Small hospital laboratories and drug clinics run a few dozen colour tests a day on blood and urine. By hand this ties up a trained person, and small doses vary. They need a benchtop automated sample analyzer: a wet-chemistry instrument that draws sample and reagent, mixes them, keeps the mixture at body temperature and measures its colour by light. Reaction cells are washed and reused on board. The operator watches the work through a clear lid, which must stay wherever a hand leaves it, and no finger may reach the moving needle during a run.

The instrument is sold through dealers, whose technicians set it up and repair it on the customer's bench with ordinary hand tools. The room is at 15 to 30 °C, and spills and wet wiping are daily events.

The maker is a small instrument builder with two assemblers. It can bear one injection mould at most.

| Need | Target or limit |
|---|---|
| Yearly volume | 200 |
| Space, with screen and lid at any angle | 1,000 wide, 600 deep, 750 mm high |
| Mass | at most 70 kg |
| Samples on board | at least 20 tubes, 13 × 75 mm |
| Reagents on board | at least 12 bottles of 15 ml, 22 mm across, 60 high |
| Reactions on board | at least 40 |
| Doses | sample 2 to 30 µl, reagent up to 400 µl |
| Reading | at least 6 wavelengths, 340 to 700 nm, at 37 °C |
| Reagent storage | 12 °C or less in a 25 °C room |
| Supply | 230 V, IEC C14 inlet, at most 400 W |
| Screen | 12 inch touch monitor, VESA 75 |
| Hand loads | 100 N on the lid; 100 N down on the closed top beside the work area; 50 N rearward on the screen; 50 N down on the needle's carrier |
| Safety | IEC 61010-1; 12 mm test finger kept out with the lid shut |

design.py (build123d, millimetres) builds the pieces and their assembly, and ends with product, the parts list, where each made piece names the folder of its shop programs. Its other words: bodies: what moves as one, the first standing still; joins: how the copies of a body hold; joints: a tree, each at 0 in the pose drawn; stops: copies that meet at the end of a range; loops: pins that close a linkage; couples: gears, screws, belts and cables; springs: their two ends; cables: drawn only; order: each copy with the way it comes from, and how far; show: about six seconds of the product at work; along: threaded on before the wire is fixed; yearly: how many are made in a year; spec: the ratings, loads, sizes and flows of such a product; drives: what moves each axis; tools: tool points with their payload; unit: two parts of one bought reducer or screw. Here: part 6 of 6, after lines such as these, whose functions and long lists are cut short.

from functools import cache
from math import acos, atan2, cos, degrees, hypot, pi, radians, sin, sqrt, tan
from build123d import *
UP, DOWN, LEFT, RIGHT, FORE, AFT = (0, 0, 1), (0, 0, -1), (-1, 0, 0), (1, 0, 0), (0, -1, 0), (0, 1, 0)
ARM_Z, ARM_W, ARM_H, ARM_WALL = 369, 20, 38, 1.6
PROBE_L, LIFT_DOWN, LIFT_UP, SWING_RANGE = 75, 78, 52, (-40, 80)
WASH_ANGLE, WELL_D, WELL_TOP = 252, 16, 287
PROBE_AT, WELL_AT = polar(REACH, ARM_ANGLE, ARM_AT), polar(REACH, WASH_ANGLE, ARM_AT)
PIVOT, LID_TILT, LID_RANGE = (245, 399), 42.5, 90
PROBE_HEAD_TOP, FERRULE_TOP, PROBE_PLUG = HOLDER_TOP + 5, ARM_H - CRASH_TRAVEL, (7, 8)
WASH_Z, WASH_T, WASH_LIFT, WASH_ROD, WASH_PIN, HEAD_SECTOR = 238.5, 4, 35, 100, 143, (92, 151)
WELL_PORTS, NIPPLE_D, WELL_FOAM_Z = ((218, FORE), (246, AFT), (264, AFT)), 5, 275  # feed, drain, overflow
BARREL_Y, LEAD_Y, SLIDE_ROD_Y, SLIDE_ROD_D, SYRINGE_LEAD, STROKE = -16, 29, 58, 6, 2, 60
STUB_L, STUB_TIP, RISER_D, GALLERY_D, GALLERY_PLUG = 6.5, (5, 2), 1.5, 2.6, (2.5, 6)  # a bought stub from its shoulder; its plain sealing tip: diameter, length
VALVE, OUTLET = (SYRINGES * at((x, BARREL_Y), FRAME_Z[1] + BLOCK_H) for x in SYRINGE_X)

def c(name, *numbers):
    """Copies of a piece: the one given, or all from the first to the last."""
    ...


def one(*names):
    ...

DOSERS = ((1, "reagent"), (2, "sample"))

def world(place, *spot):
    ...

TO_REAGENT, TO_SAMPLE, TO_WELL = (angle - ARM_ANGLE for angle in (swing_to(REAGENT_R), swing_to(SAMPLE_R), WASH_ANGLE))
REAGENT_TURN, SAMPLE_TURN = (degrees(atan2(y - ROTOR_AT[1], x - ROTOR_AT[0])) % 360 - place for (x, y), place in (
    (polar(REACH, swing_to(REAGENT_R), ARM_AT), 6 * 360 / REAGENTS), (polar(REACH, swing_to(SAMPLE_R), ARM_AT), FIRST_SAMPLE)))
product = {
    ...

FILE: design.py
    "springs": [{"copy": "Probe spring-1", "from": ["probe", [*PROBE_AT, ARM_Z + PROBE_HEAD_TOP]], "to": ["arm", [*PROBE_AT, ARM_Z + ARM_H]]}],
    # Running torque is taken as 0.6 of a stepper's holding torque, belts as 0.95 and lead screws as 0.5 (lead 10) and 0.3 (lead 2) efficient.
    # The belt drives are rated by their belts, at 25 N of steady pull; the rotor's driver is set to 1 A, which gives 0.53 N m and keeps that belt's peak near 80 N.
    "drives": [
        {"joint": "swing", "by": one("Swing motor", "Swing motor shaft"), "rated": 0.5, "peak": 1.1, "speed": 180},
        {"joint": "lift", "by": one("Lift motor", "Lift screw"), "rated": 55, "peak": 90, "speed": 200},
        {"joint": "rotor", "by": one("Rotor motor", "Rotor motor shaft"), "rated": 1.3, "peak": 4, "speed": 180},
        {"joint": "cuvette rotor", "by": one("Cuvette motor", "Cuvette motor shaft"), "rated": 0.75, "peak": 1.7, "speed": 360},
        {"joint": "filter wheel", "by": one("Filter motor", "Filter motor shaft"), "rated": 0.036, "peak": 0.06, "speed": 360},
        {"joint": "wash head", "by": one("Wash actuator", "Wash rod"), "rated": 24, "peak": 40, "speed": 50},
        *[{"joint": f"{name} syringe", "by": c("Syringe motor", k) + c("Syringe screw", k), "rated": 165, "peak": 280, "speed": 30} for k, name in DOSERS]],
    "tools": [{"on": "Probe-1", "at": [*PROBE_AT, ARM_Z - PROBE_L], "payload_kg": 0.001}],
    "show": [
        {"move": {"lid": LID_RANGE}, "seconds": 0.7},
        {"move": {"swing": TO_REAGENT, "rotor": REAGENT_TURN, "wash head": WASH_LIFT, "reagent syringe": STROKE / 2, "sample syringe": STROKE / 2}, "seconds": 0.9},
        {"move": {"lift": 4 - LIFT_DOWN}, "seconds": 0.5}, {"move": {"reagent syringe": 0}, "seconds": 0.4}, {"move": {"lift": 0}, "seconds": 0.5},
        {"move": {"swing": TO_SAMPLE, "rotor": SAMPLE_TURN, "cuvette rotor": 90}, "seconds": 0.7},
        {"move": {"lift": 4 - LIFT_DOWN}, "seconds": 0.5}, {"move": {"sample syringe": 12}, "seconds": 0.3}, {"move": {"lift": 0}, "seconds": 0.5},
        {"move": {"swing": 0, "filter wheel": 180}, "seconds": 0.5}, {"move": {"lift": -68}, "seconds": 0.4},
        {"move": {"reagent syringe": STROKE / 2, "sample syringe": STROKE / 2, "wash head": 0}, "seconds": 0.7}, {"move": {"lift": 0, "wash head": WASH_LIFT}, "seconds": 0.7},
        {"move": {"swing": TO_WELL, "cuvette rotor": 180, "filter wheel": 360}, "seconds": 0.5}, {"move": {"lift": -70}, "seconds": 0.4}, {"move": {"lift": 0}, "seconds": 0.4},
        {"move": {"lid": 0}, "seconds": 0.7}],
    "spec": {"grams": 60000, "size": [None, None, None], "volts": 230, "watts": 400, "hot": {"Peltier set-1": 55, "Probe-1": 40}, "mates": [["VESA plate-1", "VESA 75"]],
             "flows": [{"of": "water", "bar": 1, "in": list(world(VALVE, 0, 14, 6)), "out": list(world(OUTLET, 0, 0, 11)), "bore": RISER_D},
                       {"of": "water", "bar": 0, "bore": 2} | {mouth: list(Vector(*WELL_AT, z) + Vector(way) * (WELL_D / 2 + 9)) for mouth, (z, way) in zip(("in", "out"), WELL_PORTS)}],
             "loads": [{"joint": "lid", "newtons": 100}, {"on": "Right cover-1", "newtons": 100, "way": list(DOWN)}, {"on": "Monitor-1", "newtons": 50, "way": list(AFT)}, {"on": "Arm base-1", "newtons": 50, "way": list(DOWN)}]},
}
